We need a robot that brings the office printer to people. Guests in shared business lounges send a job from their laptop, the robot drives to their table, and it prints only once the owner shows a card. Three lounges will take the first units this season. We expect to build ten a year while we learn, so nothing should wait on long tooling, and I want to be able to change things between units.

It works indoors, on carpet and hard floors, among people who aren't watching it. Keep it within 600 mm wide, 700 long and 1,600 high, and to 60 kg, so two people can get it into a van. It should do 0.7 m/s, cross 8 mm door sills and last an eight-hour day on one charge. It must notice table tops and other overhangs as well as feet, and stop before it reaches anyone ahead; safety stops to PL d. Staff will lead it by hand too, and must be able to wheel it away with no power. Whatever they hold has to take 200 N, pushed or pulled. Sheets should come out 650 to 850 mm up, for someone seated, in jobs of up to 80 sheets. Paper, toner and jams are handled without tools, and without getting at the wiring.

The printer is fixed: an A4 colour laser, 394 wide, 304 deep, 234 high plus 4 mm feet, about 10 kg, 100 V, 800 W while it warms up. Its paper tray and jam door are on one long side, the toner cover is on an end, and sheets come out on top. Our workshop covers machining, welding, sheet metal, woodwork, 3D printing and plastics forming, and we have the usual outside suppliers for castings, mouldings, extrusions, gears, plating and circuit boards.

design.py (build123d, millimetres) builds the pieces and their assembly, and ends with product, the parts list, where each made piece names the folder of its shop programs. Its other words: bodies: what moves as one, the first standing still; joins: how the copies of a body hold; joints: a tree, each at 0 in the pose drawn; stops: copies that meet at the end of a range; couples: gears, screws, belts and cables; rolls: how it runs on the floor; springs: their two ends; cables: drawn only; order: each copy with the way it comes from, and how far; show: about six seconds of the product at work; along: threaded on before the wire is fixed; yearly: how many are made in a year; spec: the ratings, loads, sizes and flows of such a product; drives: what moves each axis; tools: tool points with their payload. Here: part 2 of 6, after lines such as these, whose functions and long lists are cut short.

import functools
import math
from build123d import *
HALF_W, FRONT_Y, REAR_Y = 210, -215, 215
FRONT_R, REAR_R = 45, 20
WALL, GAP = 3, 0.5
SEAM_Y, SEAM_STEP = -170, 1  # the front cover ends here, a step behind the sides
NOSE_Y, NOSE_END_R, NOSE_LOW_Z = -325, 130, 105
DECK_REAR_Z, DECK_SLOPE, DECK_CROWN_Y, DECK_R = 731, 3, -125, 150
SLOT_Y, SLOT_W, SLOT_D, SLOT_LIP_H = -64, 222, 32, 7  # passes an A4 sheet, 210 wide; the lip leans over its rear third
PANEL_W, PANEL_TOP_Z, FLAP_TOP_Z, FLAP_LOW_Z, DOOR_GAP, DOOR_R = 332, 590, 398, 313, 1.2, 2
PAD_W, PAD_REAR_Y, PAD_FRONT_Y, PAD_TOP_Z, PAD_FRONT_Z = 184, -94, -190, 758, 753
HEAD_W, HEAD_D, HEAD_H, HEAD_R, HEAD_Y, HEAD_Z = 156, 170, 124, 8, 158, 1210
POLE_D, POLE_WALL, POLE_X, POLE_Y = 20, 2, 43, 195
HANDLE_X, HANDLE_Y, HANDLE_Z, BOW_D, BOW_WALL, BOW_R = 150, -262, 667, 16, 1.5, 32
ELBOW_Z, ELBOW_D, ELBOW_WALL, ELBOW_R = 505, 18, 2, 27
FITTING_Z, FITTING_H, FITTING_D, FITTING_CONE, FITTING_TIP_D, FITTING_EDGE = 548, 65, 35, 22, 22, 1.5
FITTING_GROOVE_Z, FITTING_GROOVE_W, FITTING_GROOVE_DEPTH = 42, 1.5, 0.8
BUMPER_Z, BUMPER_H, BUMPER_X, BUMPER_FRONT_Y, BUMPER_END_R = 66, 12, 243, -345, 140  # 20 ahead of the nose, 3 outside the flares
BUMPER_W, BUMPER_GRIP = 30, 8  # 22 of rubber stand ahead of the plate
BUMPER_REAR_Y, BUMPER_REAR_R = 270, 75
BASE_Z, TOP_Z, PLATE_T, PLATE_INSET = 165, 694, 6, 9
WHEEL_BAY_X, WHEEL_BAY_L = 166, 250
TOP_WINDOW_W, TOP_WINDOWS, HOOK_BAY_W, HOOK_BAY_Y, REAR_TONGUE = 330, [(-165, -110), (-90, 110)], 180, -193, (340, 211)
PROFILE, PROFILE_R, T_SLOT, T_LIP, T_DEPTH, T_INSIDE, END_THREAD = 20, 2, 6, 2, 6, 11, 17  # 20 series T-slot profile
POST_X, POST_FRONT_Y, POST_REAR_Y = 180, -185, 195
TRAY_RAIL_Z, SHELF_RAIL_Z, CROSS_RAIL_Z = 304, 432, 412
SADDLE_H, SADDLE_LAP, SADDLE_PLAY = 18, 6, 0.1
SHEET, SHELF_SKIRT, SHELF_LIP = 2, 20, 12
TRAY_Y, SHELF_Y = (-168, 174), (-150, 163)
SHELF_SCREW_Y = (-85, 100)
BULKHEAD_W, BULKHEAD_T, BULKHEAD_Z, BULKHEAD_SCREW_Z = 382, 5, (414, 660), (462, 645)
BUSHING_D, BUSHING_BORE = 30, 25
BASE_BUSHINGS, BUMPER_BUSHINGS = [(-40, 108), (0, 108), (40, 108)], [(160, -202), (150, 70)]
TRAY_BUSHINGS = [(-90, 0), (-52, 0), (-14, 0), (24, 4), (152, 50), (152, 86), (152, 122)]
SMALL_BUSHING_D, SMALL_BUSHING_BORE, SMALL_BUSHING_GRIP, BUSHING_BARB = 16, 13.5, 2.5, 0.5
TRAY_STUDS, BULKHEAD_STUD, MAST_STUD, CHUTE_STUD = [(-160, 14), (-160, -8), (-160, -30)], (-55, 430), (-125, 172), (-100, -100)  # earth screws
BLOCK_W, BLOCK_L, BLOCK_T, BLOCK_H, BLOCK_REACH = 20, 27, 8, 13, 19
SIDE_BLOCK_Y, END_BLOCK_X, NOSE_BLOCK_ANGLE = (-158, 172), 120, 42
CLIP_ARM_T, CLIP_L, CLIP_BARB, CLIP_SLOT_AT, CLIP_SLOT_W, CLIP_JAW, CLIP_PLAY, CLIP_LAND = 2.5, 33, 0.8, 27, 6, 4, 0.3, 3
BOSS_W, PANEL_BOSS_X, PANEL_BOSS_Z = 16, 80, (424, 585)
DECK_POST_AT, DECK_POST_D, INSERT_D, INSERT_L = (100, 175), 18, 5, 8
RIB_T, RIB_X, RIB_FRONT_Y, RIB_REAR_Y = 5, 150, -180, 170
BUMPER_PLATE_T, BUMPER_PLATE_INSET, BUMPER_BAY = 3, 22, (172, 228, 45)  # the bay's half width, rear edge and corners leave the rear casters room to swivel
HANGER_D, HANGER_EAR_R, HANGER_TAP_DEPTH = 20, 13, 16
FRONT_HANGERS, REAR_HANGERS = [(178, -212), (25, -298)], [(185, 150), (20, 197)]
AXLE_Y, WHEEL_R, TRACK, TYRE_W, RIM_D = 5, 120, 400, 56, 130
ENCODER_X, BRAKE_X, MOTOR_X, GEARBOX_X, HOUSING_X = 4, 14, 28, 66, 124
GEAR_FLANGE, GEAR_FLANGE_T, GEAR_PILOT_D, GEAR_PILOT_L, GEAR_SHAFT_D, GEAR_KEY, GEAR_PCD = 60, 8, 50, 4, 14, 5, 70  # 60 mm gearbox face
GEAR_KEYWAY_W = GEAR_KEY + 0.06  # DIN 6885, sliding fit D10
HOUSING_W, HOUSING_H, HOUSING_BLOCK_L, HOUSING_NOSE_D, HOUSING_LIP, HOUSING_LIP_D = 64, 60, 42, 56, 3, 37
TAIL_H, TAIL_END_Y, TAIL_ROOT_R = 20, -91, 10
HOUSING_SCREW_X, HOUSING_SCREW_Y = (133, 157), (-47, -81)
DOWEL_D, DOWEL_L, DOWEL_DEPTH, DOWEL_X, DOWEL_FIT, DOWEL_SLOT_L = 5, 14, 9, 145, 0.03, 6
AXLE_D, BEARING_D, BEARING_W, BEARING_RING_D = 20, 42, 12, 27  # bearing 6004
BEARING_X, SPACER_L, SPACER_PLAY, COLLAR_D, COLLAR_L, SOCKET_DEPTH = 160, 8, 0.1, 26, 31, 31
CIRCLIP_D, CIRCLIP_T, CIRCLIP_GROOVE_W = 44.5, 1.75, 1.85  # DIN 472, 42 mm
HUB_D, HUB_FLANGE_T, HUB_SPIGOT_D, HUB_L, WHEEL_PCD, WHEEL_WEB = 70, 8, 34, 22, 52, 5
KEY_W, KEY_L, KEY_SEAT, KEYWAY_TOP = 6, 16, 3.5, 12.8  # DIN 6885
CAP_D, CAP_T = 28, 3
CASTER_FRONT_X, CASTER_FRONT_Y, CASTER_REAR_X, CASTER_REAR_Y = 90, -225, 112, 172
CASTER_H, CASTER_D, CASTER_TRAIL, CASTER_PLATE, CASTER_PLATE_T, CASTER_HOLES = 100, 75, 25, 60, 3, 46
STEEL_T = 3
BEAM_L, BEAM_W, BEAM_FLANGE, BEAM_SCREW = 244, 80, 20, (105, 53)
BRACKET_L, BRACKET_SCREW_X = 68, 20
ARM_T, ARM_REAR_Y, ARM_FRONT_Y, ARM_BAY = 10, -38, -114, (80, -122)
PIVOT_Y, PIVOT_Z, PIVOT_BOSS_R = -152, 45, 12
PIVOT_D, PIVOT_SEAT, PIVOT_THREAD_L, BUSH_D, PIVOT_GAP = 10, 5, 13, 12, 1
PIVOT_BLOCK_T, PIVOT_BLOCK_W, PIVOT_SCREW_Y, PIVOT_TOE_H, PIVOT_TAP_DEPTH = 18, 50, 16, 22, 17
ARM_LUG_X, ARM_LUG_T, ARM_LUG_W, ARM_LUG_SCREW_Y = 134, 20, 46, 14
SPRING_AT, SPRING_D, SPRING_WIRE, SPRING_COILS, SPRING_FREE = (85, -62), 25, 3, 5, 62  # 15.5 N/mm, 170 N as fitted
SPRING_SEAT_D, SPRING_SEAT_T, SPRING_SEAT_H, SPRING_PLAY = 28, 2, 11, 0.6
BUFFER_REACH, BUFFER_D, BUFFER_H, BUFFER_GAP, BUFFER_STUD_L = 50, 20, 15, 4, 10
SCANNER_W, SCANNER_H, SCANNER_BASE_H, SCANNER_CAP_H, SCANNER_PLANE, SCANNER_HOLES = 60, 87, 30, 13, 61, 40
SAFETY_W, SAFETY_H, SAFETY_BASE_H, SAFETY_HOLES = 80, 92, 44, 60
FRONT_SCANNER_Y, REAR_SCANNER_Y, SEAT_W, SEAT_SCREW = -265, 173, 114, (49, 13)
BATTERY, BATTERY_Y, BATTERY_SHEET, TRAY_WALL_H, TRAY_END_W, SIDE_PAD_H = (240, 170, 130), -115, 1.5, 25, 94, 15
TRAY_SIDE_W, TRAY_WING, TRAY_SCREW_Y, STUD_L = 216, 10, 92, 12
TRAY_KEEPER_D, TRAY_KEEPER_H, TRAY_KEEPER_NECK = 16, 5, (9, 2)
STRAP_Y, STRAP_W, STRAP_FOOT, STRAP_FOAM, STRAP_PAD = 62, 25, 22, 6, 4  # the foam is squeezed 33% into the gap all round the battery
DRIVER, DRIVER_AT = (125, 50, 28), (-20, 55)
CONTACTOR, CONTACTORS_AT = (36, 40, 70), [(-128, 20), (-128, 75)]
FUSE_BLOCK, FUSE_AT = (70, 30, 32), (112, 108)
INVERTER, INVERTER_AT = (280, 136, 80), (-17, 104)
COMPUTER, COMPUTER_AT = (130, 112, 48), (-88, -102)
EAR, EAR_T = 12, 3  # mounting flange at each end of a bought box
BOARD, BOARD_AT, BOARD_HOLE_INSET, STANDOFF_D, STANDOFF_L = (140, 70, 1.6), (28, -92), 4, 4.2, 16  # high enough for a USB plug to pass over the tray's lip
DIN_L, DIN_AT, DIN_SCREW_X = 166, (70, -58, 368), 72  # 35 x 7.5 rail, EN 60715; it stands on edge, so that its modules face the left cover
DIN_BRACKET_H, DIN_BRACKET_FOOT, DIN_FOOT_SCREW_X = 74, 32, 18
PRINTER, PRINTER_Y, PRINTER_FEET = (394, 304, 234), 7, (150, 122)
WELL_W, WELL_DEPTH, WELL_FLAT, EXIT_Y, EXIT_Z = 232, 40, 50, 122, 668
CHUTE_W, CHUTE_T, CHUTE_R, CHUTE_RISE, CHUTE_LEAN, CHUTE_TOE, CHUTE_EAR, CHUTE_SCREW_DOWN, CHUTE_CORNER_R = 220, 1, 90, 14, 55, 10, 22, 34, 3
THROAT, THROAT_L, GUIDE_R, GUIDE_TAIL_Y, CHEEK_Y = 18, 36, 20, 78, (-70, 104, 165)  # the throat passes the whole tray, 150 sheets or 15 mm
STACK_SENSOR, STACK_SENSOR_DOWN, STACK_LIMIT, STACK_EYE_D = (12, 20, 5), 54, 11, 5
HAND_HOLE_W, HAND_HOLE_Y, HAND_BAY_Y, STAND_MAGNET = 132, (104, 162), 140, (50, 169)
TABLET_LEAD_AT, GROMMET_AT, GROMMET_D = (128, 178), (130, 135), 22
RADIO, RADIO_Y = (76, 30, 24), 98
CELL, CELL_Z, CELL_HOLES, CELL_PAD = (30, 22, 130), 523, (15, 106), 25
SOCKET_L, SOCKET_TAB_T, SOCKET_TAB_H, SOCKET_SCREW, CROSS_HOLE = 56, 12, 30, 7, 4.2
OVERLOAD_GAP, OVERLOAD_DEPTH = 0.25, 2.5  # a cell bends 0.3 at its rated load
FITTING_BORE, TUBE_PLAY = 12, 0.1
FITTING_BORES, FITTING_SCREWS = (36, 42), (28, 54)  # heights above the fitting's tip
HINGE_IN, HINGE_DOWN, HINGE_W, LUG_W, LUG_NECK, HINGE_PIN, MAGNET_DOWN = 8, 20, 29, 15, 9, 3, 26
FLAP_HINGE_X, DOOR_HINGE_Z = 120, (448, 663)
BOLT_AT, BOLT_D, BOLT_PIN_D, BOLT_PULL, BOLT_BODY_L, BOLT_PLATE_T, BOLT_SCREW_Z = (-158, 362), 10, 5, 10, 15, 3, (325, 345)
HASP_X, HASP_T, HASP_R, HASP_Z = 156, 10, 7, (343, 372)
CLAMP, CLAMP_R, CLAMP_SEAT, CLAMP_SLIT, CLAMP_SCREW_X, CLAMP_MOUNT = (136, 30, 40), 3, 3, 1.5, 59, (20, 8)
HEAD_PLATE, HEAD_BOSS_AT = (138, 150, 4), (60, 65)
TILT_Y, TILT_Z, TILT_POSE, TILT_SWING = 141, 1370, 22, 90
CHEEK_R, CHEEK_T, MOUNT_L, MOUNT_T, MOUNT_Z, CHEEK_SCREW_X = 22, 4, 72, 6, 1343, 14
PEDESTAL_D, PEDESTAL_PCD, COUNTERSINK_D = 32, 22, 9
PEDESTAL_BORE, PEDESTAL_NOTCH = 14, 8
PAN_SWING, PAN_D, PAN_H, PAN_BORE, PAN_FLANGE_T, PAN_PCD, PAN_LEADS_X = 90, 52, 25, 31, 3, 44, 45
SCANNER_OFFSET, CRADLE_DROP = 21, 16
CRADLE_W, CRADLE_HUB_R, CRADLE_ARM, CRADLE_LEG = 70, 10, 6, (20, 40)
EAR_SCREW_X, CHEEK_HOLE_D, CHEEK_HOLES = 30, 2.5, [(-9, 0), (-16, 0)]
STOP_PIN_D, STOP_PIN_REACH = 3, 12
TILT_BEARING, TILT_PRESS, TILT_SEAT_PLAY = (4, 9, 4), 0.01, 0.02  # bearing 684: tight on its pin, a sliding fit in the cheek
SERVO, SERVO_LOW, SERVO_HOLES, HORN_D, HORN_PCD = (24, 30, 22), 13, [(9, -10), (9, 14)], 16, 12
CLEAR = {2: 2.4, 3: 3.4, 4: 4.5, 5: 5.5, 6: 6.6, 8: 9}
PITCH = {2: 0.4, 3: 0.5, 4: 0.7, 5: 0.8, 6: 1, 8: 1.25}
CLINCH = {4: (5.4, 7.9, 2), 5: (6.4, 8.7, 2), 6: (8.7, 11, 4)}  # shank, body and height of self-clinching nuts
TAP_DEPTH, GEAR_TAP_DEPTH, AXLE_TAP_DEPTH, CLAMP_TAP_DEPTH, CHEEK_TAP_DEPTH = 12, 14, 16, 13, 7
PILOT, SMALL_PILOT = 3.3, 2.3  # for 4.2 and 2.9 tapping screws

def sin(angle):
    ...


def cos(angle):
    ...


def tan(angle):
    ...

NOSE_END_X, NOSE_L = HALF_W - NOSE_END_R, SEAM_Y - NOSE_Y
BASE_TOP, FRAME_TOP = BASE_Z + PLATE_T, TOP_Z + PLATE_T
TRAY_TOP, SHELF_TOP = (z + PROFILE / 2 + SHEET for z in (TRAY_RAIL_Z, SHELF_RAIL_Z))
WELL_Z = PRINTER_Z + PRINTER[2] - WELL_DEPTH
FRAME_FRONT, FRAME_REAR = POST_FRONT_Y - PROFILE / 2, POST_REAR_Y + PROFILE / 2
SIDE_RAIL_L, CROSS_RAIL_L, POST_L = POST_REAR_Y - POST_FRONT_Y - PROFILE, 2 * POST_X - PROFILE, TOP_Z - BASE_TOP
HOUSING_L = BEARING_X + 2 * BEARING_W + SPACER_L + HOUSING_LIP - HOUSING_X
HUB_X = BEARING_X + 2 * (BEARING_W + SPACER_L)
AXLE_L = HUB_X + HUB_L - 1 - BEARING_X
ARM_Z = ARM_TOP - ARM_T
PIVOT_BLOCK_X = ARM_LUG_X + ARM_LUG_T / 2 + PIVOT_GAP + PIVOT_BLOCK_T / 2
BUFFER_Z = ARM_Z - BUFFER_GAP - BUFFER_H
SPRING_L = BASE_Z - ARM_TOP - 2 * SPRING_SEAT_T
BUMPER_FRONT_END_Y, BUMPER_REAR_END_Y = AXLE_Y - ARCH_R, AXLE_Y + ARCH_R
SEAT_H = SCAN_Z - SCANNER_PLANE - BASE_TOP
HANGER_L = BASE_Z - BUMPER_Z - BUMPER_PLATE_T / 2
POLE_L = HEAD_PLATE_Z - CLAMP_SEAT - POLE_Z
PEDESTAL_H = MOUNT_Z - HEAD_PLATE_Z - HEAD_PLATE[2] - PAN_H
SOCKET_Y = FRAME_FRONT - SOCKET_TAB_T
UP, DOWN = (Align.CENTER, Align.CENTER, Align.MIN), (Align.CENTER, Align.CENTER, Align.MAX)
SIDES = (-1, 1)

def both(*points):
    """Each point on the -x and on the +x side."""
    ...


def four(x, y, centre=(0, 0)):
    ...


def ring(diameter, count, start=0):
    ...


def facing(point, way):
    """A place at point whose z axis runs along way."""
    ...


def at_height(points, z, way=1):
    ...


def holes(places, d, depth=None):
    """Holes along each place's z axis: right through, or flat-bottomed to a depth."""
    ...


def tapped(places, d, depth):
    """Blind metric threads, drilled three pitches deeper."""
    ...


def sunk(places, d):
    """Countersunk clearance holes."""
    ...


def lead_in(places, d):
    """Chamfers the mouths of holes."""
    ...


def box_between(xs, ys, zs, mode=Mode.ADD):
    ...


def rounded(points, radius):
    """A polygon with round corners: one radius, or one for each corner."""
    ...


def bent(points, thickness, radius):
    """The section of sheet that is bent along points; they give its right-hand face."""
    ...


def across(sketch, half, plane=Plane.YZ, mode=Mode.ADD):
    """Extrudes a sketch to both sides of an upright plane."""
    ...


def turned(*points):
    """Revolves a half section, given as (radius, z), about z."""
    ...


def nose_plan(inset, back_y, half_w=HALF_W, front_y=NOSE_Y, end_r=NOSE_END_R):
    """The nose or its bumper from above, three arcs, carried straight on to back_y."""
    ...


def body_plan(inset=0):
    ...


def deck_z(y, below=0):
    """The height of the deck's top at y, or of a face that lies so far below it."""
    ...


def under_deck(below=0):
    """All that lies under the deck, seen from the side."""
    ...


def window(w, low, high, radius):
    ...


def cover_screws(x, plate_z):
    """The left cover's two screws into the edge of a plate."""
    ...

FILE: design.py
def make_flap_hasp():
    """Bonded to the flap, it reaches in to the bolt; x runs along the robot."""
    wall = FRONT_Y + WALL
    with BuildPart() as hasp:
        with BuildSketch():
            Polygon((wall, HASP_Z[0]), (BOLT_AT[0], BOLT_AT[1] - HASP_R), (BOLT_AT[0], BOLT_AT[1] + HASP_R), (wall, HASP_Z[1]), align=None)
            with Locations(BOLT_AT):
                Circle(HASP_R)
                Circle(BOLT_PIN_D / 2 + GAP, mode=Mode.SUBTRACT)
        extrude(amount=HASP_T, dir=(0, 0, 1))
    return hasp.part


def make_flap_stiffener():
    """Bonded behind the flap, round its hinges: the far end can't be twisted open against the bolt."""
    x, between = HASP_X + HASP_T / 2, FLAP_HINGE_X - HINGE_W / 2 - 2
    half = [(x, FLAP_LOW_Z + 5), (x, HASP_Z[0]), (between, HASP_Z[0]), (between, HASP_Z[1])]
    with BuildPart() as plate:
        extrude(rounded(half + [(-a, z) for a, z in half[::-1]], 1), amount=RIB_T)
    return plate.part


def make_bolt_plate():
    """Screwed to the inner face of the left front post; x runs along the robot."""
    y, z = BOLT_AT
    low, post_rear = BOLT_SCREW_Z[0] - 8, POST_FRONT_Y + PROFILE / 2
    with BuildPart() as plate:
        extrude(rounded([(FRAME_FRONT, low), (post_rear, low), (y + 12, z - 12), (y + 12, z + 12), (post_rear, z + 12), (FRAME_FRONT, BOLT_SCREW_Z[1] + 8)], 3), amount=BOLT_PLATE_T)
        holes([(POST_FRONT_Y, z) for z in BOLT_SCREW_Z], CLEAR[5])
        holes([BOLT_AT], BOLT_D + 0.3)
    return plate.part


# ================================================================ The paper's way out
CHUTE_TOP, CHUTE_FOOT = (SLOT_Y - SLOT_D / 2 + 1, deck_z(SLOT_Y - SLOT_D / 2)), (EXIT_Y - CHUTE_TOE, WELL_Z + GAP)
CHUTE_BACK = Plane((0, *CHUTE_TOP), x_dir=(-1, 0, 0), z_dir=(0, sin(CHUTE_LEAN), cos(CHUTE_LEAN)))  # the upper straight; y runs up it, z toward the paper
CHUTE_SCREW = (CHUTE_W / 2 + CHUTE_EAR - BOSS_W / 2, -CHUTE_SCREW_DOWN)


def beside_chute(down, above=0):
    """A point in y and z, so far down the upper straight from its top, and so far above its back."""
    point = CHUTE_BACK.from_local_coords((0, -down, above))
    return point.Y, point.Z


CHUTE_KNEE = beside_chute((CHUTE_TOP[1] - CHUTE_FOOT[1] - (CHUTE_FOOT[0] - CHUTE_TOP[0]) * tan(CHUTE_RISE)) / (sin(CHUTE_LEAN) - cos(CHUTE_LEAN) * tan(CHUTE_RISE)))
STACK_EYE = beside_chute(STACK_SENSOR_DOWN, CHUTE_T + STACK_LIMIT)
LIP_DOWN = ((CHUTE_T + THROAT + WALL) * cos(CHUTE_LEAN - DECK_SLOPE) - SLOT_LIP_H) / sin(CHUTE_LEAN - DECK_SLOPE)


def make_slot_lip():
    """The upper guide: a funnel from the deck's underside to the throat, which comes up through the slot as its lip."""
    above = CHUTE_T + THROAT
    with BuildPart() as lip:
        across(bent([beside_chute(LIP_DOWN, above), beside_chute(LIP_DOWN + THROAT_L, above), (GUIDE_TAIL_Y, deck_z(GUIDE_TAIL_Y, 2 * WALL + 0.1))], WALL, GUIDE_R), CHUTE_W / 2)
    return lip.part


def make_chute_cheek():
    """A side guide: bonded under the deck, it dips into the well, and its tail stands on the top plate; x runs along the robot."""
    (front, step, rear), ear_end, over_ear = CHEEK_Y, CHUTE_SCREW_DOWN + BOSS_W / 2, CHUTE_T + 0.3
    with BuildPart() as guide:
        with BuildSketch():
            add(rounded([(rear, PAD_TOP_Z), beside_chute(-10, over_ear), beside_chute(ear_end, over_ear), beside_chute(ear_end), CHUTE_KNEE, (step, WELL_Z + 1), (step, FRAME_TOP), (rear, FRAME_TOP)],
                        [0, 0, 0, 0, 20, 3, 3, 3]))
            add(under_deck(WALL), mode=Mode.INTERSECT)
            with Locations((front, 0)):
                Rectangle(rear - front, PAD_TOP_Z, align=Align.MIN, mode=Mode.INTERSECT)
        extrude(amount=WALL, dir=(0, 0, 1))
        holes([STACK_EYE], STACK_EYE_D)
    return guide.part


def make_paper_chute():
    """Carries the floor of the printer's well on, up to the deck slot. Each sheet's tail drops 20 from the exit and slides back to the well's wall; the head of an A4 sheet stands 60 out of the slot."""
    with BuildPart() as chute:
        across(bent([CHUTE_TOP, CHUTE_KNEE, CHUTE_FOOT], CHUTE_T, CHUTE_R), CHUTE_W / 2)
        fillet(chute.edges().filter_by(lambda e: abs(e.length - CHUTE_T) < 0.01).group_by(Axis.Z)[-1], CHUTE_CORNER_R)
        extrude(CHUTE_BACK * window(CHUTE_W + 2 * CHUTE_EAR, CHUTE_SCREW[1] - 7, CHUTE_SCREW[1] + 7, 2), amount=CHUTE_T)
        holes([CHUTE_BACK.location * Pos(*p, CHUTE_T) for p in both(CHUTE_SCREW)], CLEAR[4], CHUTE_T)
    return chute.part


def make_chute_block():
    seat = CHUTE_BACK.location * Pos(0, CHUTE_SCREW[1], CHUTE_T)
    with BuildPart() as block:
        with Locations(seat):
            Box(BOSS_W, BOSS_W, 2 * CHUTE_SCREW_DOWN, align=UP)
        across(under_deck(WALL), BOSS_W, mode=Mode.INTERSECT)
        fillet(block.edges().filter_by(Axis.X), 1.5)
        holes([seat * Rot(180, 0, 0)], PILOT, 13.5)
    return block.part


# ================================================================ Frame
def t_slot_section():
    half, mouth, inside = PROFILE / 2, T_SLOT / 2, T_INSIDE / 2
    with BuildSketch() as section:
        RectangleRounded(PROFILE, PROFILE, PROFILE_R)
        side = [(mouth, half + 1), (mouth, half - T_LIP), (inside, half - T_LIP), (inside, half - T_LIP - 1.4), (inside + T_LIP + 1.4 - T_DEPTH, half - T_DEPTH)]
        with PolarLocations(0, 4):
            Polygon(*side[::-1], *[(-x, y) for x, y in side], align=None, mode=Mode.SUBTRACT)
        Circle((5 - PITCH[5]) / 2, mode=Mode.SUBTRACT)
    return section.sketch


def profile(length, cross_holes=()):
    with BuildPart() as bar:
        extrude(t_slot_section(), amount=length)
        holes([facing((0, 0, 0), (0, 0, -1)), facing((0, 0, length), (0, 0, 1))], 5, END_THREAD)
        for z, way in cross_holes:
            holes([facing((0, 0, z - BASE_TOP), way)], CLEAR[5])
    return bar.part


POST_HOLES = [(TRAY_RAIL_Z, (0, 1, 0)), (SHELF_RAIL_Z, (0, 1, 0)), (CROSS_RAIL_Z, (1, 0, 0))]


def make_post():
    return profile(POST_L, POST_HOLES)


def make_side_rail():
    return profile(SIDE_RAIL_L)


def make_cross_rail():
    return profile(CROSS_RAIL_L)


def make_rail_saddle():
    """Lies round a post, its back on z = 0. It seats the rail screw's head, and its legs keep the rail from turning."""
    x, end = PROFILE / 2 + SADDLE_PLAY + SHEET, -PROFILE - SADDLE_LAP
    with BuildPart() as saddle:
        across(bent([(x, end), (x, SHEET), (-x, SHEET), (-x, end)], SHEET, SHEET), SADDLE_H / 2, Plane.XZ)
        holes([(0, 0)], CLEAR[5])
    return saddle.part


def ears(size, at):
    """The four screws of a bought box."""
    return four(size[0] / 2 + EAR / 2, size[1] / 2 - 10, at)


def two_ears(size, at):
    return [(at[0] + s * (size[0] + EAR) / 2, at[1]) for s in SIDES]


POSTS = both((POST_X, POST_FRONT_Y), (POST_X, POST_REAR_Y))
HOUSING_SCREWS = both(*[(x, y) for x in HOUSING_SCREW_X for y in HOUSING_SCREW_Y])
REAR_DOWELS, FRONT_DOWELS = (both((DOWEL_X, y)) for y in HOUSING_SCREW_Y)
BEAM_SCREWS = four(*BEAM_SCREW, (0, CASTER_FRONT_Y)) + [p for at in both((CASTER_REAR_X, CASTER_REAR_Y)) for p in four(BEAM_SCREW[1], BRACKET_SCREW_X, at)]
PIVOT_SCREWS = both(*[(PIVOT_BLOCK_X, PIVOT_Y + s * PIVOT_SCREW_Y) for s in SIDES])
ARM_LUG_SCREWS, ARM_LUG_DOWELS = both(*[(ARM_LUG_X, PIVOT_Y + s * ARM_LUG_SCREW_Y) for s in SIDES]), both((ARM_LUG_X, PIVOT_Y))
HANGERS = both(*FRONT_HANGERS, *REAR_HANGERS)
SEAT_SCREWS = four(*SEAT_SCREW, (0, FRONT_SCANNER_Y)) + four(*SEAT_SCREW, (0, REAR_SCANNER_Y))
STRAP_SCREW_X = (BATTERY[0] + STRAP_FOOT) / 2 + STRAP_PAD + STEEL_T + 1
STRAP_STUDS = four(STRAP_SCREW_X, STRAP_Y, (0, BATTERY_Y))
TRAY_SCREWS, TRAY_KEEPERS = (both((STRAP_SCREW_X, BATTERY_Y + s * TRAY_SCREW_Y)) for s in SIDES)
POWER_SCREWS = ears(DRIVER, DRIVER_AT) + [p for at in CONTACTORS_AT for p in two_ears(CONTACTOR, at)] + two_ears(FUSE_BLOCK, FUSE_AT)
RIGHT_BLOCKS, SIDE_CLIPS = ([Pos(s * (HALF_W - WALL), y) * Rot(0, 0, 90 * s) for y in SIDE_BLOCK_Y] for s in SIDES)
REAR_CLIPS = [Pos(s * END_BLOCK_X, REAR_Y) * Rot(0, 0, 180) for s in SIDES]
NOSE_CLIPS = [Pos(s * NOSE_END_X, SEAM_Y) * Rot(0, 0, s * NOSE_BLOCK_ANGLE) * Pos(0, WALL - NOSE_END_R) for s in SIDES]
FRONT_BLOCK_SCREWS, RIGHT_BLOCK_SCREWS = both((END_BLOCK_X, FRONT_Y + WALL + BLOCK_REACH)), [(WALL + BLOCK_REACH - HALF_W, y) for y in SIDE_BLOCK_Y]
CLAMP_SCREWS = four(*CLAMP_MOUNT, (0, POLE_Y))


def clip_slots(clips):
    with BuildSketch() as slots:
        with Locations(*clips), Locations((0, CLIP_SLOT_AT + CLIP_SLOT_W / 2)):
            RectangleRounded(BLOCK_W + 6, CLIP_SLOT_W, 1)
    return slots.sketch


def make_base_plate():
    with BuildPart() as plate:
        with BuildSketch():
            add(nose_plan(PLATE_INSET, REAR_Y + WALL - PLATE_INSET))
            fillet(vertices().group_by(Axis.Y)[-1], REAR_R - PLATE_INSET)
            with Locations(*both((WHEEL_BAY_X + 50, AXLE_Y))):
                RectangleRounded(100, WHEEL_BAY_L, 8, mode=Mode.SUBTRACT)
            add(clip_slots(SIDE_CLIPS + REAR_CLIPS + NOSE_CLIPS), mode=Mode.SUBTRACT)
        extrude(amount=PLATE_T, dir=(0, 0, 1))
        holes(POSTS, CLEAR[5])
        sunk(at_height(BEAM_SCREWS, PLATE_T), 5)  # nothing stands proud in the way of the battery's tray
        sunk(at_height(HANGERS + PIVOT_SCREWS, PLATE_T), 6)
        holes(BASE_BUSHINGS, BUSHING_D)
        holes(BUMPER_BUSHINGS, SMALL_BUSHING_D)
        holes(TRAY_SCREWS + TRAY_KEEPERS + both(SPRING_AT), 5)
        holes(SEAT_SCREWS + POWER_SCREWS + RIGHT_BLOCK_SCREWS, 4)
        tapped(cover_screws(HALF_W - PLATE_INSET, 0), 3, TAP_DEPTH)
    return plate.part


def make_top_plate():
    with BuildPart() as plate:
        with BuildSketch():
            add(body_plan(PLATE_INSET))
            add(window(REAR_TONGUE[0], POLE_Y, REAR_TONGUE[1], 4))  # backs the rear cover at the stop button
            for front, rear in TOP_WINDOWS:
                add(window(TOP_WINDOW_W, front, rear, 15), mode=Mode.SUBTRACT)
            add(window(HAND_HOLE_W + 8, 0, HAND_BAY_Y, 15), mode=Mode.SUBTRACT)
            add(clip_slots(SIDE_CLIPS), mode=Mode.SUBTRACT)
            with Locations((0, HOOK_BAY_Y - 20)):
                RectangleRounded(HOOK_BAY_W, 40, 5, mode=Mode.SUBTRACT)
        extrude(amount=PLATE_T, dir=(0, 0, 1))
        holes(POSTS + CLAMP_SCREWS, CLEAR[5])
        holes(both(DECK_POST_AT), CLEAR[4])
        holes(both((POLE_X, POLE_Y)), POLE_D + 1)
        holes([TABLET_LEAD_AT], BUSHING_D)
        holes(FRONT_BLOCK_SCREWS + RIGHT_BLOCK_SCREWS + [MAST_STUD, CHUTE_STUD], 4)
        tapped(cover_screws(HALF_W - PLATE_INSET, 0), 3, TAP_DEPTH)
    return plate.part


CELL_TOP_SCREWS = both(*[(HANDLE_X + s * CELL_HOLES[0] / 2, CELL_Z + (CELL[2] + CELL_HOLES[1]) / 2) for s in SIDES])
BULKHEAD_SCREWS = both(*[(POST_X, z) for z in BULKHEAD_SCREW_Z])


def make_bulkhead():
    """Braces the front posts and carries the load cells; the neck of each slot stands in a socket's grooves, and stops it before the cell is overloaded."""
    neck, wide, socket_top = CELL[0] / 2 - OVERLOAD_DEPTH + GAP, CELL[0] / 2 + 1.5, ELBOW_Z + CELL[0] / 2 + SOCKET_TAB_H
    half = [(wide, BULKHEAD_Z[0] - 1), (wide, ELBOW_Z - CELL[0] / 2 - 4), (neck, ELBOW_Z - CELL[0] / 2), (neck, ELBOW_Z + CELL[0] / 2), (wide, ELBOW_Z + CELL[0] / 2), (wide, socket_top + 3)]
    with BuildPart() as plate:
        with BuildSketch():
            add(window(BULKHEAD_W, *BULKHEAD_Z, 5))
            add(window(2 * (HANDLE_X - CELL[0]) - 10, BULKHEAD_Z[0] + 30, PANEL_BOSS_Z[1] - 18, 15), mode=Mode.SUBTRACT)
            add(window(2 * (HANDLE_X - CELL[0]) - 10, PANEL_BOSS_Z[1] + 18, BULKHEAD_Z[1] - 22, 15), mode=Mode.SUBTRACT)
            with Locations(*both((HANDLE_X, 0))):
                add(rounded(half + [(-x, z) for x, z in half[::-1]], [0] * 5 + [3, 3] + [0] * 5), mode=Mode.SUBTRACT)
            with Locations(*both((POST_X, SHELF_RAIL_Z))):  # clears the rail saddles
                Rectangle(2 * PROFILE, 2 * PROFILE, mode=Mode.SUBTRACT)
        extrude(amount=BULKHEAD_T)
        holes(BULKHEAD_SCREWS, CLEAR[5])
        holes(CELL_TOP_SCREWS, CLEAR[6])
        holes(both((PANEL_BOSS_X, PANEL_BOSS_Z[0])), CLEAR[4])
        holes([(0, PANEL_BOSS_Z[1])], 3)
        holes([BULKHEAD_STUD], 4)
    return plate.part


SHELF_X = POST_X + PROFILE / 2 + SHEET
TRAY_NUTS = ears(INVERTER, INVERTER_AT) + ears(COMPUTER, COMPUTER_AT) + [(DIN_AT[0] + DIN_FOOT_SCREW_X, DIN_AT[1] + s * DIN_SCREW_X) for s in SIDES] + TRAY_STUDS
BOARD_HOLES = [(k * (BOARD[0] / 2 - BOARD_HOLE_INSET), s * (BOARD[1] / 2 - BOARD_HOLE_INSET)) for k in (-1, 0, 1) for s in SIDES]
STANDOFFS = [(BOARD_AT[0] - y, BOARD_AT[1] + x) for x, y in BOARD_HOLES]
FOOT_CUPS = four(*PRINTER_FEET, (0, PRINTER_Y))


def shelf(ys, lip):
    """Lies across the side rails, its top on z = 0; lips stiffen both ends, up (1) or down (-1)."""
    reach = 2 * SHEET
    ends = [(ys[0] - reach, SHELF_LIP), (ys[0] - reach, -SHEET), (ys[1] + reach, -SHEET), (ys[1] + reach, SHELF_LIP)] if lip > 0 else [(ys[1] + reach, -SHELF_LIP), (ys[1] + reach, 0), (ys[0] - reach, 0), (ys[0] - reach, -SHELF_LIP)]
    with BuildPart() as sheet:
        extrude(Plane.XZ.offset(-ys[0]) * bent([(SHELF_X, -SHELF_SKIRT), (SHELF_X, 0), (-SHELF_X, 0), (-SHELF_X, -SHELF_SKIRT)], SHEET, SHEET), amount=ys[1] - ys[0], dir=(0, 1, 0))
        across(bent(ends, SHEET, SHEET), POST_X - PROFILE)
        holes([facing((0, y, -SHEET - PROFILE / 2), (1, 0, 0)) for y in SHELF_SCREW_Y], CLEAR[5])
    return sheet.part


def make_electronics_tray():
    with BuildPart() as tray:
        add(shelf(TRAY_Y, 1))
        holes(TRAY_NUTS, CLINCH[4][0])
        holes(STANDOFFS, STANDOFF_D)
        holes(TRAY_BUSHINGS, BUSHING_D)
    return tray.part


def make_module_bracket():
    """Holds the mounting rail on edge, against x = 0."""
    with BuildPart() as bracket:
        across(bent([(-SHEET, DIN_BRACKET_H), (-SHEET, 0), (DIN_BRACKET_FOOT, 0)], SHEET, SHEET), DIN_L / 2, Plane.XZ)
        holes([(DIN_FOOT_SCREW_X, s * DIN_SCREW_X) for s in SIDES], CLEAR[4])
        holes([facing((0, s * DIN_SCREW_X, DIN_AT[2] - TRAY_TOP), (1, 0, 0)) for s in SIDES], CLINCH[4][0])
    return bracket.part


def make_printer_shelf():
    with BuildPart() as tray:
        add(shelf(SHELF_Y, -1))
        holes(FOOT_CUPS, CLEAR[4])
    return tray.part


def hat(width, height, foot, thickness, radius):
    """A hat section that stands on its feet at 0; width and height are outside sizes."""
    x = width / 2 - thickness
    return bent([(-width / 2 - foot, 0), (-x, 0), (-x, height - thickness), (x, height - thickness), (x, 0), (width / 2 + foot, 0)], thickness, radius)


def make_scanner_seat():
    with BuildPart() as seat:
        with BuildSketch():
            RectangleRounded(SEAT_W, SAFETY_W - 4, 8)
            RectangleRounded(SAFETY_HOLES - 20, SAFETY_HOLES - 12, 8, mode=Mode.SUBTRACT)
        extrude(amount=SEAT_H)
        sunk(at_height(four(SAFETY_HOLES / 2, SAFETY_HOLES / 2), 0, -1), 4)
        holes(four(*SEAT_SCREW), CLEAR[4])
    return seat.part

def make_battery_tray():
    """Slides in from the front with the battery strapped to it: its rear wings run under two keepers, and two screws hold the front ones."""
    t = BATTERY_SHEET
    x, y = (size / 2 + STRAP_PAD + t for size in BATTERY[:2])
    ends, sides = (bent([(-half, TRAY_WALL_H), (-half, 0), (half, 0), (half, TRAY_WALL_H)], t, t) for half in (x, y))
    near, far = (TRAY_SIDE_W / 2 + 2, TRAY_END_W / 2 + 2), (STRAP_SCREW_X + TRAY_WING, TRAY_SCREW_Y + TRAY_WING)
    with BuildPart() as tray:
        with BuildSketch():
            Rectangle(2 * (x - 3 * t), 2 * (y - 3 * t))
            with Locations(*four((near[0] + far[0]) / 2, (near[1] + far[1]) / 2)):
                RectangleRounded(far[0] - near[0], far[1] - near[1], 2)
            with Locations(*both((STRAP_SCREW_X, TRAY_SCREW_Y + TRAY_WING))):
                SlotCenterToCenter(2 * TRAY_WING, TRAY_KEEPER_NECK[0] + 2 * GAP, rotation=90, mode=Mode.SUBTRACT)
        extrude(amount=t)
        across(sides, TRAY_SIDE_W / 2)
        across(ends, TRAY_END_W / 2, Plane.XZ)
        holes(four(STRAP_SCREW_X, STRAP_Y), 5)
        holes(both((STRAP_SCREW_X, -TRAY_SCREW_Y)), CLEAR[5])
    return tray.part


def make_tray_keeper():
    r, neck, hole, under = TRAY_KEEPER_D / 2, TRAY_KEEPER_NECK[0] / 2, CLEAR[5] / 2, TRAY_KEEPER_NECK[1]
    with BuildPart() as keeper:
        turned((hole, 0), (neck, 0), (neck, under), (r - 1, under), (r, under + 1), (r, TRAY_KEEPER_H), (hole, TRAY_KEEPER_H))
    return keeper.part


def make_battery_strap():
    with BuildPart() as strap:
        across(hat(BATTERY[0] + 2 * (STRAP_PAD + STEEL_T), BATTERY[2] + STRAP_PAD + STEEL_T, STRAP_FOOT, STEEL_T, STEEL_T), STRAP_W / 2, Plane.XZ)
        holes(both((STRAP_SCREW_X, 0)), CLEAR[5])
    return strap.part


def make_strap_pad():
    with BuildPart() as pad:
        Box(BATTERY[0] - 20, STRAP_W, STRAP_FOAM, align=UP)
    return pad.part


def make_side_pad():
    with BuildPart() as pad:
        Box(STRAP_W, SIDE_PAD_H, STRAP_FOAM, align=UP)
    return pad.part


def front_bumper_plan(inset):
    return nose_plan(inset, BUMPER_FRONT_END_Y, BUMPER_X, BUMPER_FRONT_Y, BUMPER_END_R)


def make_front_bumper_plate():
    with BuildPart() as plate:
        with BuildSketch():
            add(front_bumper_plan(BUMPER_W - BUMPER_GRIP))
            add(nose_plan(BUMPER_PLATE_INSET, 0), mode=Mode.SUBTRACT)
            with Locations(*both(*FRONT_HANGERS)):
                Circle(HANGER_EAR_R)
        extrude(amount=BUMPER_PLATE_T, dir=(0, 0, 1))
        holes(both(*FRONT_HANGERS), CLEAR[6])
    return plate.part


def rear_bumper_plan(inset):
    x, rear = BUMPER_X - inset, BUMPER_REAR_Y - inset
    return rounded([(-x, BUMPER_REAR_END_Y), (x, BUMPER_REAR_END_Y), (x, rear), (-x, rear)], [0, 0] + [BUMPER_REAR_R - inset] * 2)


def make_rear_bumper_plate():
    """The rear casters swivel on either side of its two ears."""
    bay_x, bay_y, bay_r = BUMPER_BAY
    with BuildPart() as plate:
        with BuildSketch():
            add(rear_bumper_plan(BUMPER_W - BUMPER_GRIP))
            RectangleRounded(2 * bay_x, 2 * bay_y, bay_r, mode=Mode.SUBTRACT)
            for x, y in both(REAR_HANGERS[1]):
                with Locations((x, (y + bay_y) / 2)):
                    SlotCenterToCenter(bay_y - y, 2 * HANGER_EAR_R, rotation=90)
        extrude(amount=BUMPER_PLATE_T, dir=(0, 0, 1))
        holes(both(*REAR_HANGERS), CLEAR[6])
    return plate.part


def make_bumper_hanger():
    with BuildPart() as hanger:
        Cylinder(HANGER_D / 2, HANGER_L, align=UP)
        chamfer(hanger.edges().filter_by(GeomType.CIRCLE), 0.5)
        tapped([facing((0, 0, 0), (0, 0, -1)), facing((0, 0, HANGER_L), (0, 0, 1))], 6, HANGER_TAP_DEPTH)
    return hanger.part


# ================================================================ Wheel drive; z runs outward along the axle and y up
TAIL_THREADS = [facing((AXLE_Y - y, TAIL_H / 2, x - HOUSING_X), (0, 1, 0)) for x in HOUSING_SCREW_X for y in HOUSING_SCREW_Y]
TAIL_DOWELS = [facing((AXLE_Y - y, TAIL_H / 2, DOWEL_X - HOUSING_X), (0, 1, 0)) for y in HOUSING_SCREW_Y]


def housing_outline():
    half = [(-HOUSING_W / 2, -HOUSING_H / 2), (HOUSING_W / 2, -HOUSING_H / 2), (HOUSING_W / 2, -TAIL_H / 2), (AXLE_Y - TAIL_END_Y, -TAIL_H / 2)]
    radii = [5, 5, TAIL_ROOT_R, 2]
    return rounded(half + [(x, -y) for x, y in half[::-1]], radii + radii[::-1])


def make_axle_housing():
    """Its tail, along +x, is screwed to the swing arm; turned over, it serves the other side."""
    with BuildPart() as housing:
        extrude(housing_outline(), amount=HOUSING_BLOCK_L)
        Cylinder(HOUSING_NOSE_D / 2, HOUSING_L, align=UP)
        groove = BEARING_X - HOUSING_X
        revolve(Plane.XZ * rounded([(0, 0), (GEAR_PILOT_D / 2 + 0.5, 0), (GEAR_PILOT_D / 2, 0.5), (GEAR_PILOT_D / 2, GEAR_PILOT_L), (BEARING_D / 2 + 0.5, GEAR_PILOT_L),
                                    (BEARING_D / 2, GEAR_PILOT_L + 0.5), (BEARING_D / 2, groove - CIRCLIP_GROOVE_W),
                                    (CIRCLIP_D / 2, groove - CIRCLIP_GROOVE_W), (CIRCLIP_D / 2, groove), (BEARING_D / 2, groove), (BEARING_D / 2, HOUSING_L - HOUSING_LIP),
                                    (HOUSING_LIP_D / 2, HOUSING_L - HOUSING_LIP), (HOUSING_LIP_D / 2, HOUSING_L), (0, HOUSING_L)], 0), Axis.Z, mode=Mode.SUBTRACT)
        tapped(at_height(ring(GEAR_PCD, 4, 45), 0, -1), 5, GEAR_TAP_DEPTH)
        holes(TAIL_THREADS, 6)
        holes(TAIL_DOWELS, DOWEL_D - DOWEL_FIT)
    return housing.part


AXLE_SEAT_D, AXLE_END_D = AXLE_D + 0.01, AXLE_D - 0.02  # k6 under the bearings, a sliding fit in the hub
GEAR_KEYWAY_L, HUB_PILOT_D = 2 * SOCKET_DEPTH - 4, HUB_SPIGOT_D - 0.06
AXLE_SEAT_L, KEY_Z = 2 * BEARING_W + SPACER_L, HUB_X - BEARING_X + HUB_L / 2 - 1


def make_axle():
    r, end = COLLAR_D / 2, AXLE_END_D / 2
    with BuildPart() as axle:
        turned((0, SOCKET_DEPTH - COLLAR_L), (GEAR_SHAFT_D / 2, SOCKET_DEPTH - COLLAR_L), (GEAR_SHAFT_D / 2, 0.5 - COLLAR_L), (GEAR_SHAFT_D / 2 + 0.5, -COLLAR_L), (r - 0.5, -COLLAR_L), (r, 0.5 - COLLAR_L), (r, 0),
               (AXLE_SEAT_D / 2, 0), (AXLE_SEAT_D / 2, AXLE_SEAT_L), (end, AXLE_SEAT_L + 1), (end, AXLE_L - 1), (end - 1, AXLE_L), (0, AXLE_L))
        tapped(at_height([(0, 0)], AXLE_L), 8, AXLE_TAP_DEPTH)
        with BuildSketch(Plane.XZ.offset(KEY_SEAT - end)):
            with Locations((0, KEY_Z)):
                SlotOverall(KEY_L, KEY_W, rotation=90)
        extrude(amount=-KEY_W, mode=Mode.SUBTRACT)
        with BuildSketch(Plane.XZ.offset(-GEAR_KEY)):
            with Locations((0, -COLLAR_L)):
                SlotOverall(GEAR_KEYWAY_L, GEAR_KEYWAY_W, rotation=90)
        extrude(amount=-COLLAR_D, mode=Mode.SUBTRACT)
    return axle.part


def tube(outside, inside, length, edge=0.0):
    with BuildPart() as sleeve:
        Cylinder(outside / 2, length, align=UP)
        if edge:
            chamfer(sleeve.edges().filter_by(GeomType.CIRCLE), edge)
        if inside:
            Hole(inside / 2)
    return sleeve.part


def make_axle_spacer():
    return tube(COLLAR_D, AXLE_D + SPACER_PLAY, SPACER_L, 0.5)


def make_wheel_hub():
    r, spigot, bore = HUB_D / 2, HUB_PILOT_D / 2, AXLE_D / 2
    with BuildPart() as hub:
        turned((bore, 0.5), (bore + 0.5, 0), (r - 0.5, 0), (r, 0.5), (r, HUB_FLANGE_T - 0.5), (r - 0.5, HUB_FLANGE_T), (spigot, HUB_FLANGE_T), (spigot, HUB_L - 1), (spigot - 1, HUB_L), (bore, HUB_L))
        box_between((0, KEYWAY_TOP), (-KEY_W / 2, KEY_W / 2), (0, HUB_L), Mode.SUBTRACT)
        holes(ring(WHEEL_PCD, 6, 30), 5)
    return hub.part


def make_hub_cap():
    return tube(CAP_D, CLEAR[8], CAP_T, 0.5)


# ================================================================ Caster carriers and suspension
def caster_holes(x, y):
    return [p for at in both((x, y)) for p in four(CASTER_HOLES / 2, CASTER_HOLES / 2, at)]


def caster_hat():
    return hat(BEAM_W, BASE_Z - CASTER_H, BEAM_FLANGE, STEEL_T, STEEL_T)


def make_caster_beam():
    """Hangs under the base; z runs downward."""
    with BuildPart() as beam:
        across(caster_hat(), BEAM_L / 2)
        holes(caster_holes(CASTER_FRONT_X, 0), CLINCH[6][0])
        holes(four(*BEAM_SCREW), CLINCH[5][0])
        holes(four(SEAT_SCREW[0], CASTER_FRONT_Y - FRONT_SCANNER_Y + SEAT_SCREW[1]), CLEAR[5])  # clear the tips of the scanner seat's screws
    return beam.part


def make_caster_bracket():
    """A short length of the beam's section, for one rear caster."""
    with BuildPart() as bracket:
        across(caster_hat(), BRACKET_L / 2)
        holes(four(CASTER_HOLES / 2, CASTER_HOLES / 2), CLINCH[6][0])
        holes(four(BRACKET_SCREW_X, BEAM_SCREW[1]), CLINCH[5][0])
    return bracket.part


def dowel_slots():
    """A housing's rear dowel places it in a round hole; the front one only clocks it, in a slot that points at that hole."""
    with BuildSketch() as slots:
        with Locations(*FRONT_DOWELS):
            SlotOverall(DOWEL_SLOT_L, DOWEL_D + DOWEL_FIT, rotation=90)
    return slots.sketch


def make_swing_arm():
    """Ties the two axle housings together and seats the springs; its two horns reach forward to the pivot."""
    wide, horn, tip = HOUSING_X + HOUSING_BLOCK_L, ARM_LUG_X + ARM_LUG_T / 2, PIVOT_Y - ARM_LUG_W / 2
    half = [(ARM_BAY[0], ARM_BAY[1]), (horn - ARM_LUG_T - 6, tip), (horn, tip), (horn, ARM_FRONT_Y), (wide, ARM_FRONT_Y), (wide, ARM_REAR_Y)]
    with BuildPart() as arm:
        extrude(rounded(half + [(-x, y) for x, y in half[::-1]], 4), amount=ARM_T)
        holes(both(SPRING_AT), 5)
        holes(HOUSING_SCREWS + ARM_LUG_SCREWS, CLEAR[6])
        holes(REAR_DOWELS + ARM_LUG_DOWELS, DOWEL_D + DOWEL_FIT)
        extrude(dowel_slots(), amount=ARM_T, mode=Mode.SUBTRACT)
    return arm.part


ARM_LUG_THREADS = [facing((s * ARM_LUG_SCREW_Y, ARM_Z - PIVOT_Z, ARM_LUG_T / 2), (0, 1, 0)) for s in SIDES]
ARM_LUG_DOWEL = [facing((0, ARM_Z - PIVOT_Z, ARM_LUG_T / 2), (0, 1, 0))]


def arm_lug_outline():
    top, r = ARM_Z - PIVOT_Z, PIVOT_BOSS_R
    half = [(r, -r), (ARM_LUG_W / 2, top - PIVOT_TOE_H), (ARM_LUG_W / 2, top)]
    return rounded(half + [(-x, y) for x, y in half[::-1]], [r - 1, r, 0.5, 0.5, r, r - 1])


def make_arm_lug():
    """Hangs under a horn of the swing arm, and holds the shoulder screw. The pivot runs along z, y is up."""
    mouth = at_height([(0, 0)], 0, -1)
    with BuildPart() as lug:
        extrude(arm_lug_outline(), amount=ARM_LUG_T)
        holes(mouth, 8)
        holes(mouth, PIVOT_D, PIVOT_SEAT)
        lead_in(mouth, PIVOT_D)
        tapped(ARM_LUG_THREADS, 6, PIVOT_TAP_DEPTH)
        holes(ARM_LUG_DOWEL, DOWEL_D - DOWEL_FIT, DOWEL_DEPTH + 2)
        holes(ARM_LUG_DOWEL, DOWEL_D - 0.2, DOWEL_DEPTH + 3)
    return lug.part


PIVOT_THREADS = [facing((s * PIVOT_SCREW_Y, BASE_Z - PIVOT_Z, PIVOT_BLOCK_T / 2), (0, 1, 0)) for s in SIDES]
BUFFER_THREAD = [facing((BUFFER_REACH, BUFFER_Z - PIVOT_Z, PIVOT_BLOCK_T / 2), (0, 1, 0))]


def pivot_outline():
    top, half, r, seat, toe = BASE_Z - PIVOT_Z, PIVOT_BLOCK_W / 2, PIVOT_BOSS_R, BUFFER_Z - PIVOT_Z, BUFFER_REACH + BUFFER_D / 2 + 2
    return rounded([(-r, -r), (r, -r), (toe, seat - PIVOT_TOE_H), (toe, seat), (half, seat), (half, top), (-half, top), (-half, top - PIVOT_TOE_H)], [r - 1, r, 5, 1, 10, 0.5, 0.5, r])


def make_pivot_block():
    """Hangs under the base; its toe carries the buffer on which the arm comes down. The pivot runs along z, y is up."""
    with BuildPart() as block:
        extrude(pivot_outline(), amount=PIVOT_BLOCK_T)
        holes([(0, 0)], BUSH_D)
        lead_in(at_height([(0, 0)], PIVOT_BLOCK_T) + at_height([(0, 0)], 0, -1), BUSH_D)
        tapped(PIVOT_THREADS, 6, PIVOT_TAP_DEPTH)
        tapped(BUFFER_THREAD, 6, TAP_DEPTH)
    return block.part


SPRING_SPIGOT_D = SPRING_D - 2 * SPRING_WIRE - SPRING_PLAY


def make_spring_seat():
    r, spigot, hole = SPRING_SEAT_D / 2, SPRING_SPIGOT_D / 2, CLEAR[5] / 2
    with BuildPart() as seat:
        turned((hole, 0), (r, 0), (r, SPRING_SEAT_T), (spigot, SPRING_SEAT_T), (spigot, SPRING_SEAT_H - 1), (spigot - 1, SPRING_SEAT_H), (hole, SPRING_SEAT_H))
    return seat.part


def make_drive_spring():
    return tube(SPRING_D, SPRING_D - 2 * SPRING_WIRE, SPRING_L)


# ================================================================ Handle
def bent_tube(points, d, wall, radius):
    with BuildPart() as pipe:
        with BuildLine() as path:
            FilletPolyline(*points, radius=radius)
        with BuildSketch(Plane(points[0], z_dir=Vector(points[1]) - Vector(points[0]))):
            Circle(d / 2)
            Circle(d / 2 - wall, mode=Mode.SUBTRACT)
        sweep(path=path.wire())
    return pipe.part


BOW_H, ELBOW_H, ELBOW_L = HANDLE_Z - FITTING_Z - FITTING_BORES[1], FITTING_Z + FITTING_BORES[0] - ELBOW_Z, SOCKET_Y + SOCKET_L - HANDLE_Y


def make_handle_bow():
    with BuildPart() as bow:
        add(bent_tube([(-HANDLE_X, 0, 0), (-HANDLE_X, 0, BOW_H), (HANDLE_X, 0, BOW_H), (HANDLE_X, 0, 0)], BOW_D, BOW_WALL, BOW_R))
        holes([facing((x, 0, FITTING_SCREWS[1] - FITTING_BORES[1]), (0, 1, 0)) for x in (-HANDLE_X, HANDLE_X)], CROSS_HOLE)
    return bow.part


def make_handle_elbow():
    with BuildPart() as elbow:
        add(bent_tube([(0, 0, ELBOW_H), (0, 0, 0), (0, ELBOW_L, 0)], ELBOW_D, ELBOW_WALL, ELBOW_R))
        holes([facing((0, 0, FITTING_Z + FITTING_SCREWS[0] - ELBOW_Z), (0, 1, 0)), facing((0, ELBOW_L - SOCKET_SCREW, 0), (1, 0, 0))], CROSS_HOLE)
    return elbow.part


FITTING_SEAT = FITTING_D / 2 - 2


def make_handle_fitting():
    r, low, high = FITTING_D / 2, (ELBOW_D + TUBE_PLAY) / 2, (BOW_D + TUBE_PLAY) / 2
    with BuildPart() as fitting:
        turned((low + 0.5, 0), (FITTING_TIP_D / 2, 0), (r, FITTING_CONE), (r, FITTING_H - FITTING_EDGE), (r - FITTING_EDGE, FITTING_H), (high + 0.5, FITTING_H), (high, FITTING_H - 0.5), (high, FITTING_BORES[1]),
               (FITTING_BORE / 2, FITTING_BORES[1]), (FITTING_BORE / 2, FITTING_BORES[0]), (low, FITTING_BORES[0]), (low, 0.5))
        with Locations((0, 0, FITTING_GROOVE_Z)):
            add(tube(FITTING_D + 2, FITTING_D - 2 * FITTING_GROOVE_DEPTH, FITTING_GROOVE_W), mode=Mode.SUBTRACT)
        for z in FITTING_SCREWS:
            holes([facing((0, -r, z), (0, -1, 0))], 8, r - FITTING_SEAT)
            holes([facing((0, -r, z), (0, -1, 0))], CLEAR[4], r)
            holes([facing((0, r, z), (0, 1, 0))], 4, r)
    return fitting.part


SOCKET_CELL_Z = CELL_Z + (CELL[2] - CELL_HOLES[1]) / 2 - ELBOW_Z
OVERLOAD_Y = (SOCKET_TAB_T - BULKHEAD_T - OVERLOAD_GAP, SOCKET_TAB_T + OVERLOAD_GAP)


def socket_outline():
    half = CELL[0] / 2
    return rounded([(0, -half), (SOCKET_L, -half), (SOCKET_L, half), (SOCKET_TAB_T, half), (SOCKET_TAB_T, half + SOCKET_TAB_H), (0, half + SOCKET_TAB_H)], 0)


def handle_socket(side):
    """Takes the elbow along y, under the free end of a load cell; its cross screw goes in from that side."""
    half = CELL[0] / 2
    with BuildPart() as socket:
        across(socket_outline(), half)
        for s in SIDES:
            box_between((s * (half - OVERLOAD_DEPTH), s * half), OVERLOAD_Y, (-half, half + SOCKET_TAB_H), Mode.SUBTRACT)
        holes([facing((0, 0, 0), (0, 1, 0))], ELBOW_D + TUBE_PLAY)
        lead_in([facing((0, 0, 0), (0, -1, 0))], ELBOW_D + TUBE_PLAY)
        holes([facing((s * CELL_HOLES[0] / 2, 0, SOCKET_CELL_Z), (0, 1, 0)) for s in SIDES], CLEAR[6])
        holes([facing((0, SOCKET_L - SOCKET_SCREW, 0), (1, 0, 0))], 4)
        holes([facing((side * half, SOCKET_L - SOCKET_SCREW, 0), (side, 0, 0))], CLEAR[4], half)
    return socket.part


def make_left_socket():
    return handle_socket(1)


def make_right_socket():
    return handle_socket(-1)


# ================================================================ Mast and scanner tilt
def make_mast_pole():
    return tube(POLE_D, POLE_D - 2 * POLE_WALL, POLE_L)


CLAMP_BORE, CLAMP_HEAD_D, CLAMP_HEAD_SEAT = POLE_D + TUBE_PLAY, 9.5, 5.5


def make_mast_clamp():
    length, width, height = CLAMP
    with BuildPart() as clamp:
        Box(*CLAMP, align=UP)
        fillet(clamp.edges().filter_by(Axis.Z), CLAMP_R)
        holes(at_height(both((POLE_X, 0)), height), CLAMP_BORE, height - CLAMP_SEAT)
        lead_in(both((POLE_X, 0, height)), CLAMP_BORE)
        holes(both((POLE_X, 0)), SMALL_BUSHING_D)
        for s in SIDES:
            box_between((s * POLE_X, s * length), (-CLAMP_SLIT / 2, CLAMP_SLIT / 2), (0, height), Mode.SUBTRACT)
        tapped(at_height(four(*CLAMP_MOUNT), height) + at_height(four(*CLAMP_MOUNT), 0, -1), 5, CLAMP_TAP_DEPTH)
        screws = [facing((x, width / 2, height / 2), (0, 1, 0)) for x in (-CLAMP_SCREW_X, CLAMP_SCREW_X)]
        holes(screws, 5)
        holes(screws, CLEAR[5], width / 2)
        holes(screws, CLAMP_HEAD_D, CLAMP_HEAD_SEAT)
    return clamp.part


HEAD_BUSHINGS = both((POLE_X, POLE_Y)) + [(PAN_LEADS_X, TILT_Y)]
PAN_SCREWS = [(x, y + TILT_Y) for x, y in ring(PAN_PCD, 4, 45)]


def make_head_plate():
    with BuildPart() as plate:
        with BuildSketch():
            with Locations((0, HEAD_Y)):
                RectangleRounded(*HEAD_PLATE[:2], 6)
        extrude(amount=HEAD_PLATE[2])
        holes(CLAMP_SCREWS, CLEAR[5])
        holes(HEAD_BUSHINGS, SMALL_BUSHING_D)
        holes([(0, TILT_Y)], PAN_BORE)
        holes(PAN_SCREWS, CLEAR[3])
        holes(four(*HEAD_BOSS_AT, (0, HEAD_Y)), CLEAR[4])
        holes(two_ears(RADIO, (0, RADIO_Y)), 4)
    return plate.part


def make_pedestal():
    """The leads of the tilt servo and the scanner come up its bore, and leave by the notch under the tilt base."""
    with BuildPart() as pedestal:
        add(tube(PEDESTAL_D, PEDESTAL_BORE, PEDESTAL_H, 0.5))
        box_between((-PEDESTAL_NOTCH / 2, PEDESTAL_NOTCH / 2), (0, PEDESTAL_D), (PEDESTAL_H - PEDESTAL_NOTCH, PEDESTAL_H), Mode.SUBTRACT)
        tapped(at_height(ring(PEDESTAL_PCD, 4, 45), PEDESTAL_H) + at_height(ring(PEDESTAL_PCD, 4, 45), 0, -1), 4, TAP_DEPTH + 1)
    return pedestal.part


DRIVER_HOLE_D, DRIVER_HOLES = 10, [(10, s * SCANNER_HOLES / 2) for s in SIDES]  # reach the scanner's inner screws
CHEEK_THREADS = [facing((x, s * MOUNT_L / 2, MOUNT_T / 2), (0, s, 0)) for x in (-CHEEK_SCREW_X, CHEEK_SCREW_X) for s in SIDES]


def make_tilt_base():
    with BuildPart() as base:
        Box(2 * CHEEK_R, MOUNT_L, MOUNT_T, align=UP)
        with Locations(*at_height(ring(PEDESTAL_PCD, 4, 45), MOUNT_T)):
            CounterSinkHole(CLEAR[4] / 2, COUNTERSINK_D / 2, counter_sink_angle=90)
        holes(DRIVER_HOLES, DRIVER_HOLE_D)
        tapped(CHEEK_THREADS, 3, CHEEK_TAP_DEPTH)
    return base.part


STOP_PINS = [(STOP_PIN_REACH, -CRADLE_ARM - STOP_PIN_D / 2), (-CRADLE_ARM - STOP_PIN_D / 2, STOP_PIN_REACH)]
CHEEK_SCREWS = both((CHEEK_SCREW_X, MOUNT_Z + MOUNT_T / 2 - TILT_Z))


def cheek():
    with BuildPart() as plate:
        with BuildSketch():
            Circle(CHEEK_R)
            Rectangle(2 * CHEEK_R, TILT_Z - MOUNT_Z, align=(Align.CENTER, Align.MAX))
        extrude(amount=CHEEK_T)
        holes(CHEEK_SCREWS, CLEAR[3])
    return plate.part


def make_bearing_cheek():
    """It slides over the bearing last, so no press force goes through the cradle or the servo."""
    with BuildPart() as plate:
        add(cheek())
        holes([(0, 0)], TILT_BEARING[1] + TILT_SEAT_PLAY)
        lead_in(at_height([(0, 0)], 0, -1), TILT_BEARING[1])
        holes(STOP_PINS, STOP_PIN_D - DOWEL_FIT)
        holes(CHEEK_HOLES, CHEEK_HOLE_D)
    return plate.part


def make_servo_cheek():
    with BuildPart() as plate:
        add(cheek())
        holes([(0, 0)], HORN_D + 1)
        holes(both(*SERVO_HOLES), 2)
    return plate.part


def make_cradle():
    """The tilt axis is y; the scanner stands on the floor, to the +x side."""
    half, low, (near, far) = CRADLE_W / 2, -CRADLE_DROP - SHEET, CRADLE_LEG
    floor_x = (SCANNER_OFFSET - SCANNER_HOLES / 2 - 5, SCANNER_OFFSET + SCANNER_HOLES / 2 + 5)
    with BuildSketch() as ear:
        add(rounded([(0, -CRADLE_ARM), (near, -CRADLE_ARM), (near, low), (far, low), (far, CRADLE_ARM), (0, CRADLE_ARM)], [0, 2, 0, 0, 8, 0]))
        Circle(CRADLE_HUB_R)
    with BuildPart() as cradle:
        across(bent([(-half, 20), (-half, low), (half, low), (half, 20)], SHEET, SHEET), SCANNER_W)
        across(ear.sketch, CRADLE_W, Plane.XZ, Mode.INTERSECT)
        box_between(floor_x, (2 * SHEET + 2 - half, half - 2 * SHEET - 2), (low, -CRADLE_DROP))
        holes(four(SCANNER_HOLES / 2, SCANNER_HOLES / 2, (SCANNER_OFFSET, 0)), CLEAR[3])
        holes([facing((0, -half, 0), (0, -1, 0))], TILT_BEARING[0], SHEET)
        holes([facing((EAR_SCREW_X, -half, 0), (0, -1, 0))], CLEAR[3], SHEET)
        holes([facing((x, half, z), (0, 1, 0)) for x, z in ring(HORN_PCD, 4, 45)], CLEAR[2], SHEET)
        holes([facing((x, -half, z), (0, -1, 0)) for x, z in ring(HORN_PCD, 4, 45)], CLEAR[3], SHEET)  # the driver's way to the horn screws
    return cradle.part


PIN_SEAT_D, PIN_JOURNAL_D, PIN_COLLAR_D = TILT_BEARING[0] + 0.04, TILT_BEARING[0] + TILT_PRESS / 2, 5.5


def make_tilt_pin():
    """Bearing 684 is pressed onto its journal first, up to the collar; then it is pressed, by its own end, into the cradle's front ear."""
    seat, journal, collar, end = PIN_SEAT_D / 2, PIN_JOURNAL_D / 2, PIN_COLLAR_D / 2, SHEET + 1 + CHEEK_T
    with BuildPart() as pin:
        turned((0, 0), (seat - 0.3, 0), (seat, 0.3), (seat, SHEET), (collar, SHEET), (collar, SHEET + 1), (journal, SHEET + 1), (journal, end - 0.3), (journal - 0.3, end), (0, end))
    return pin.part
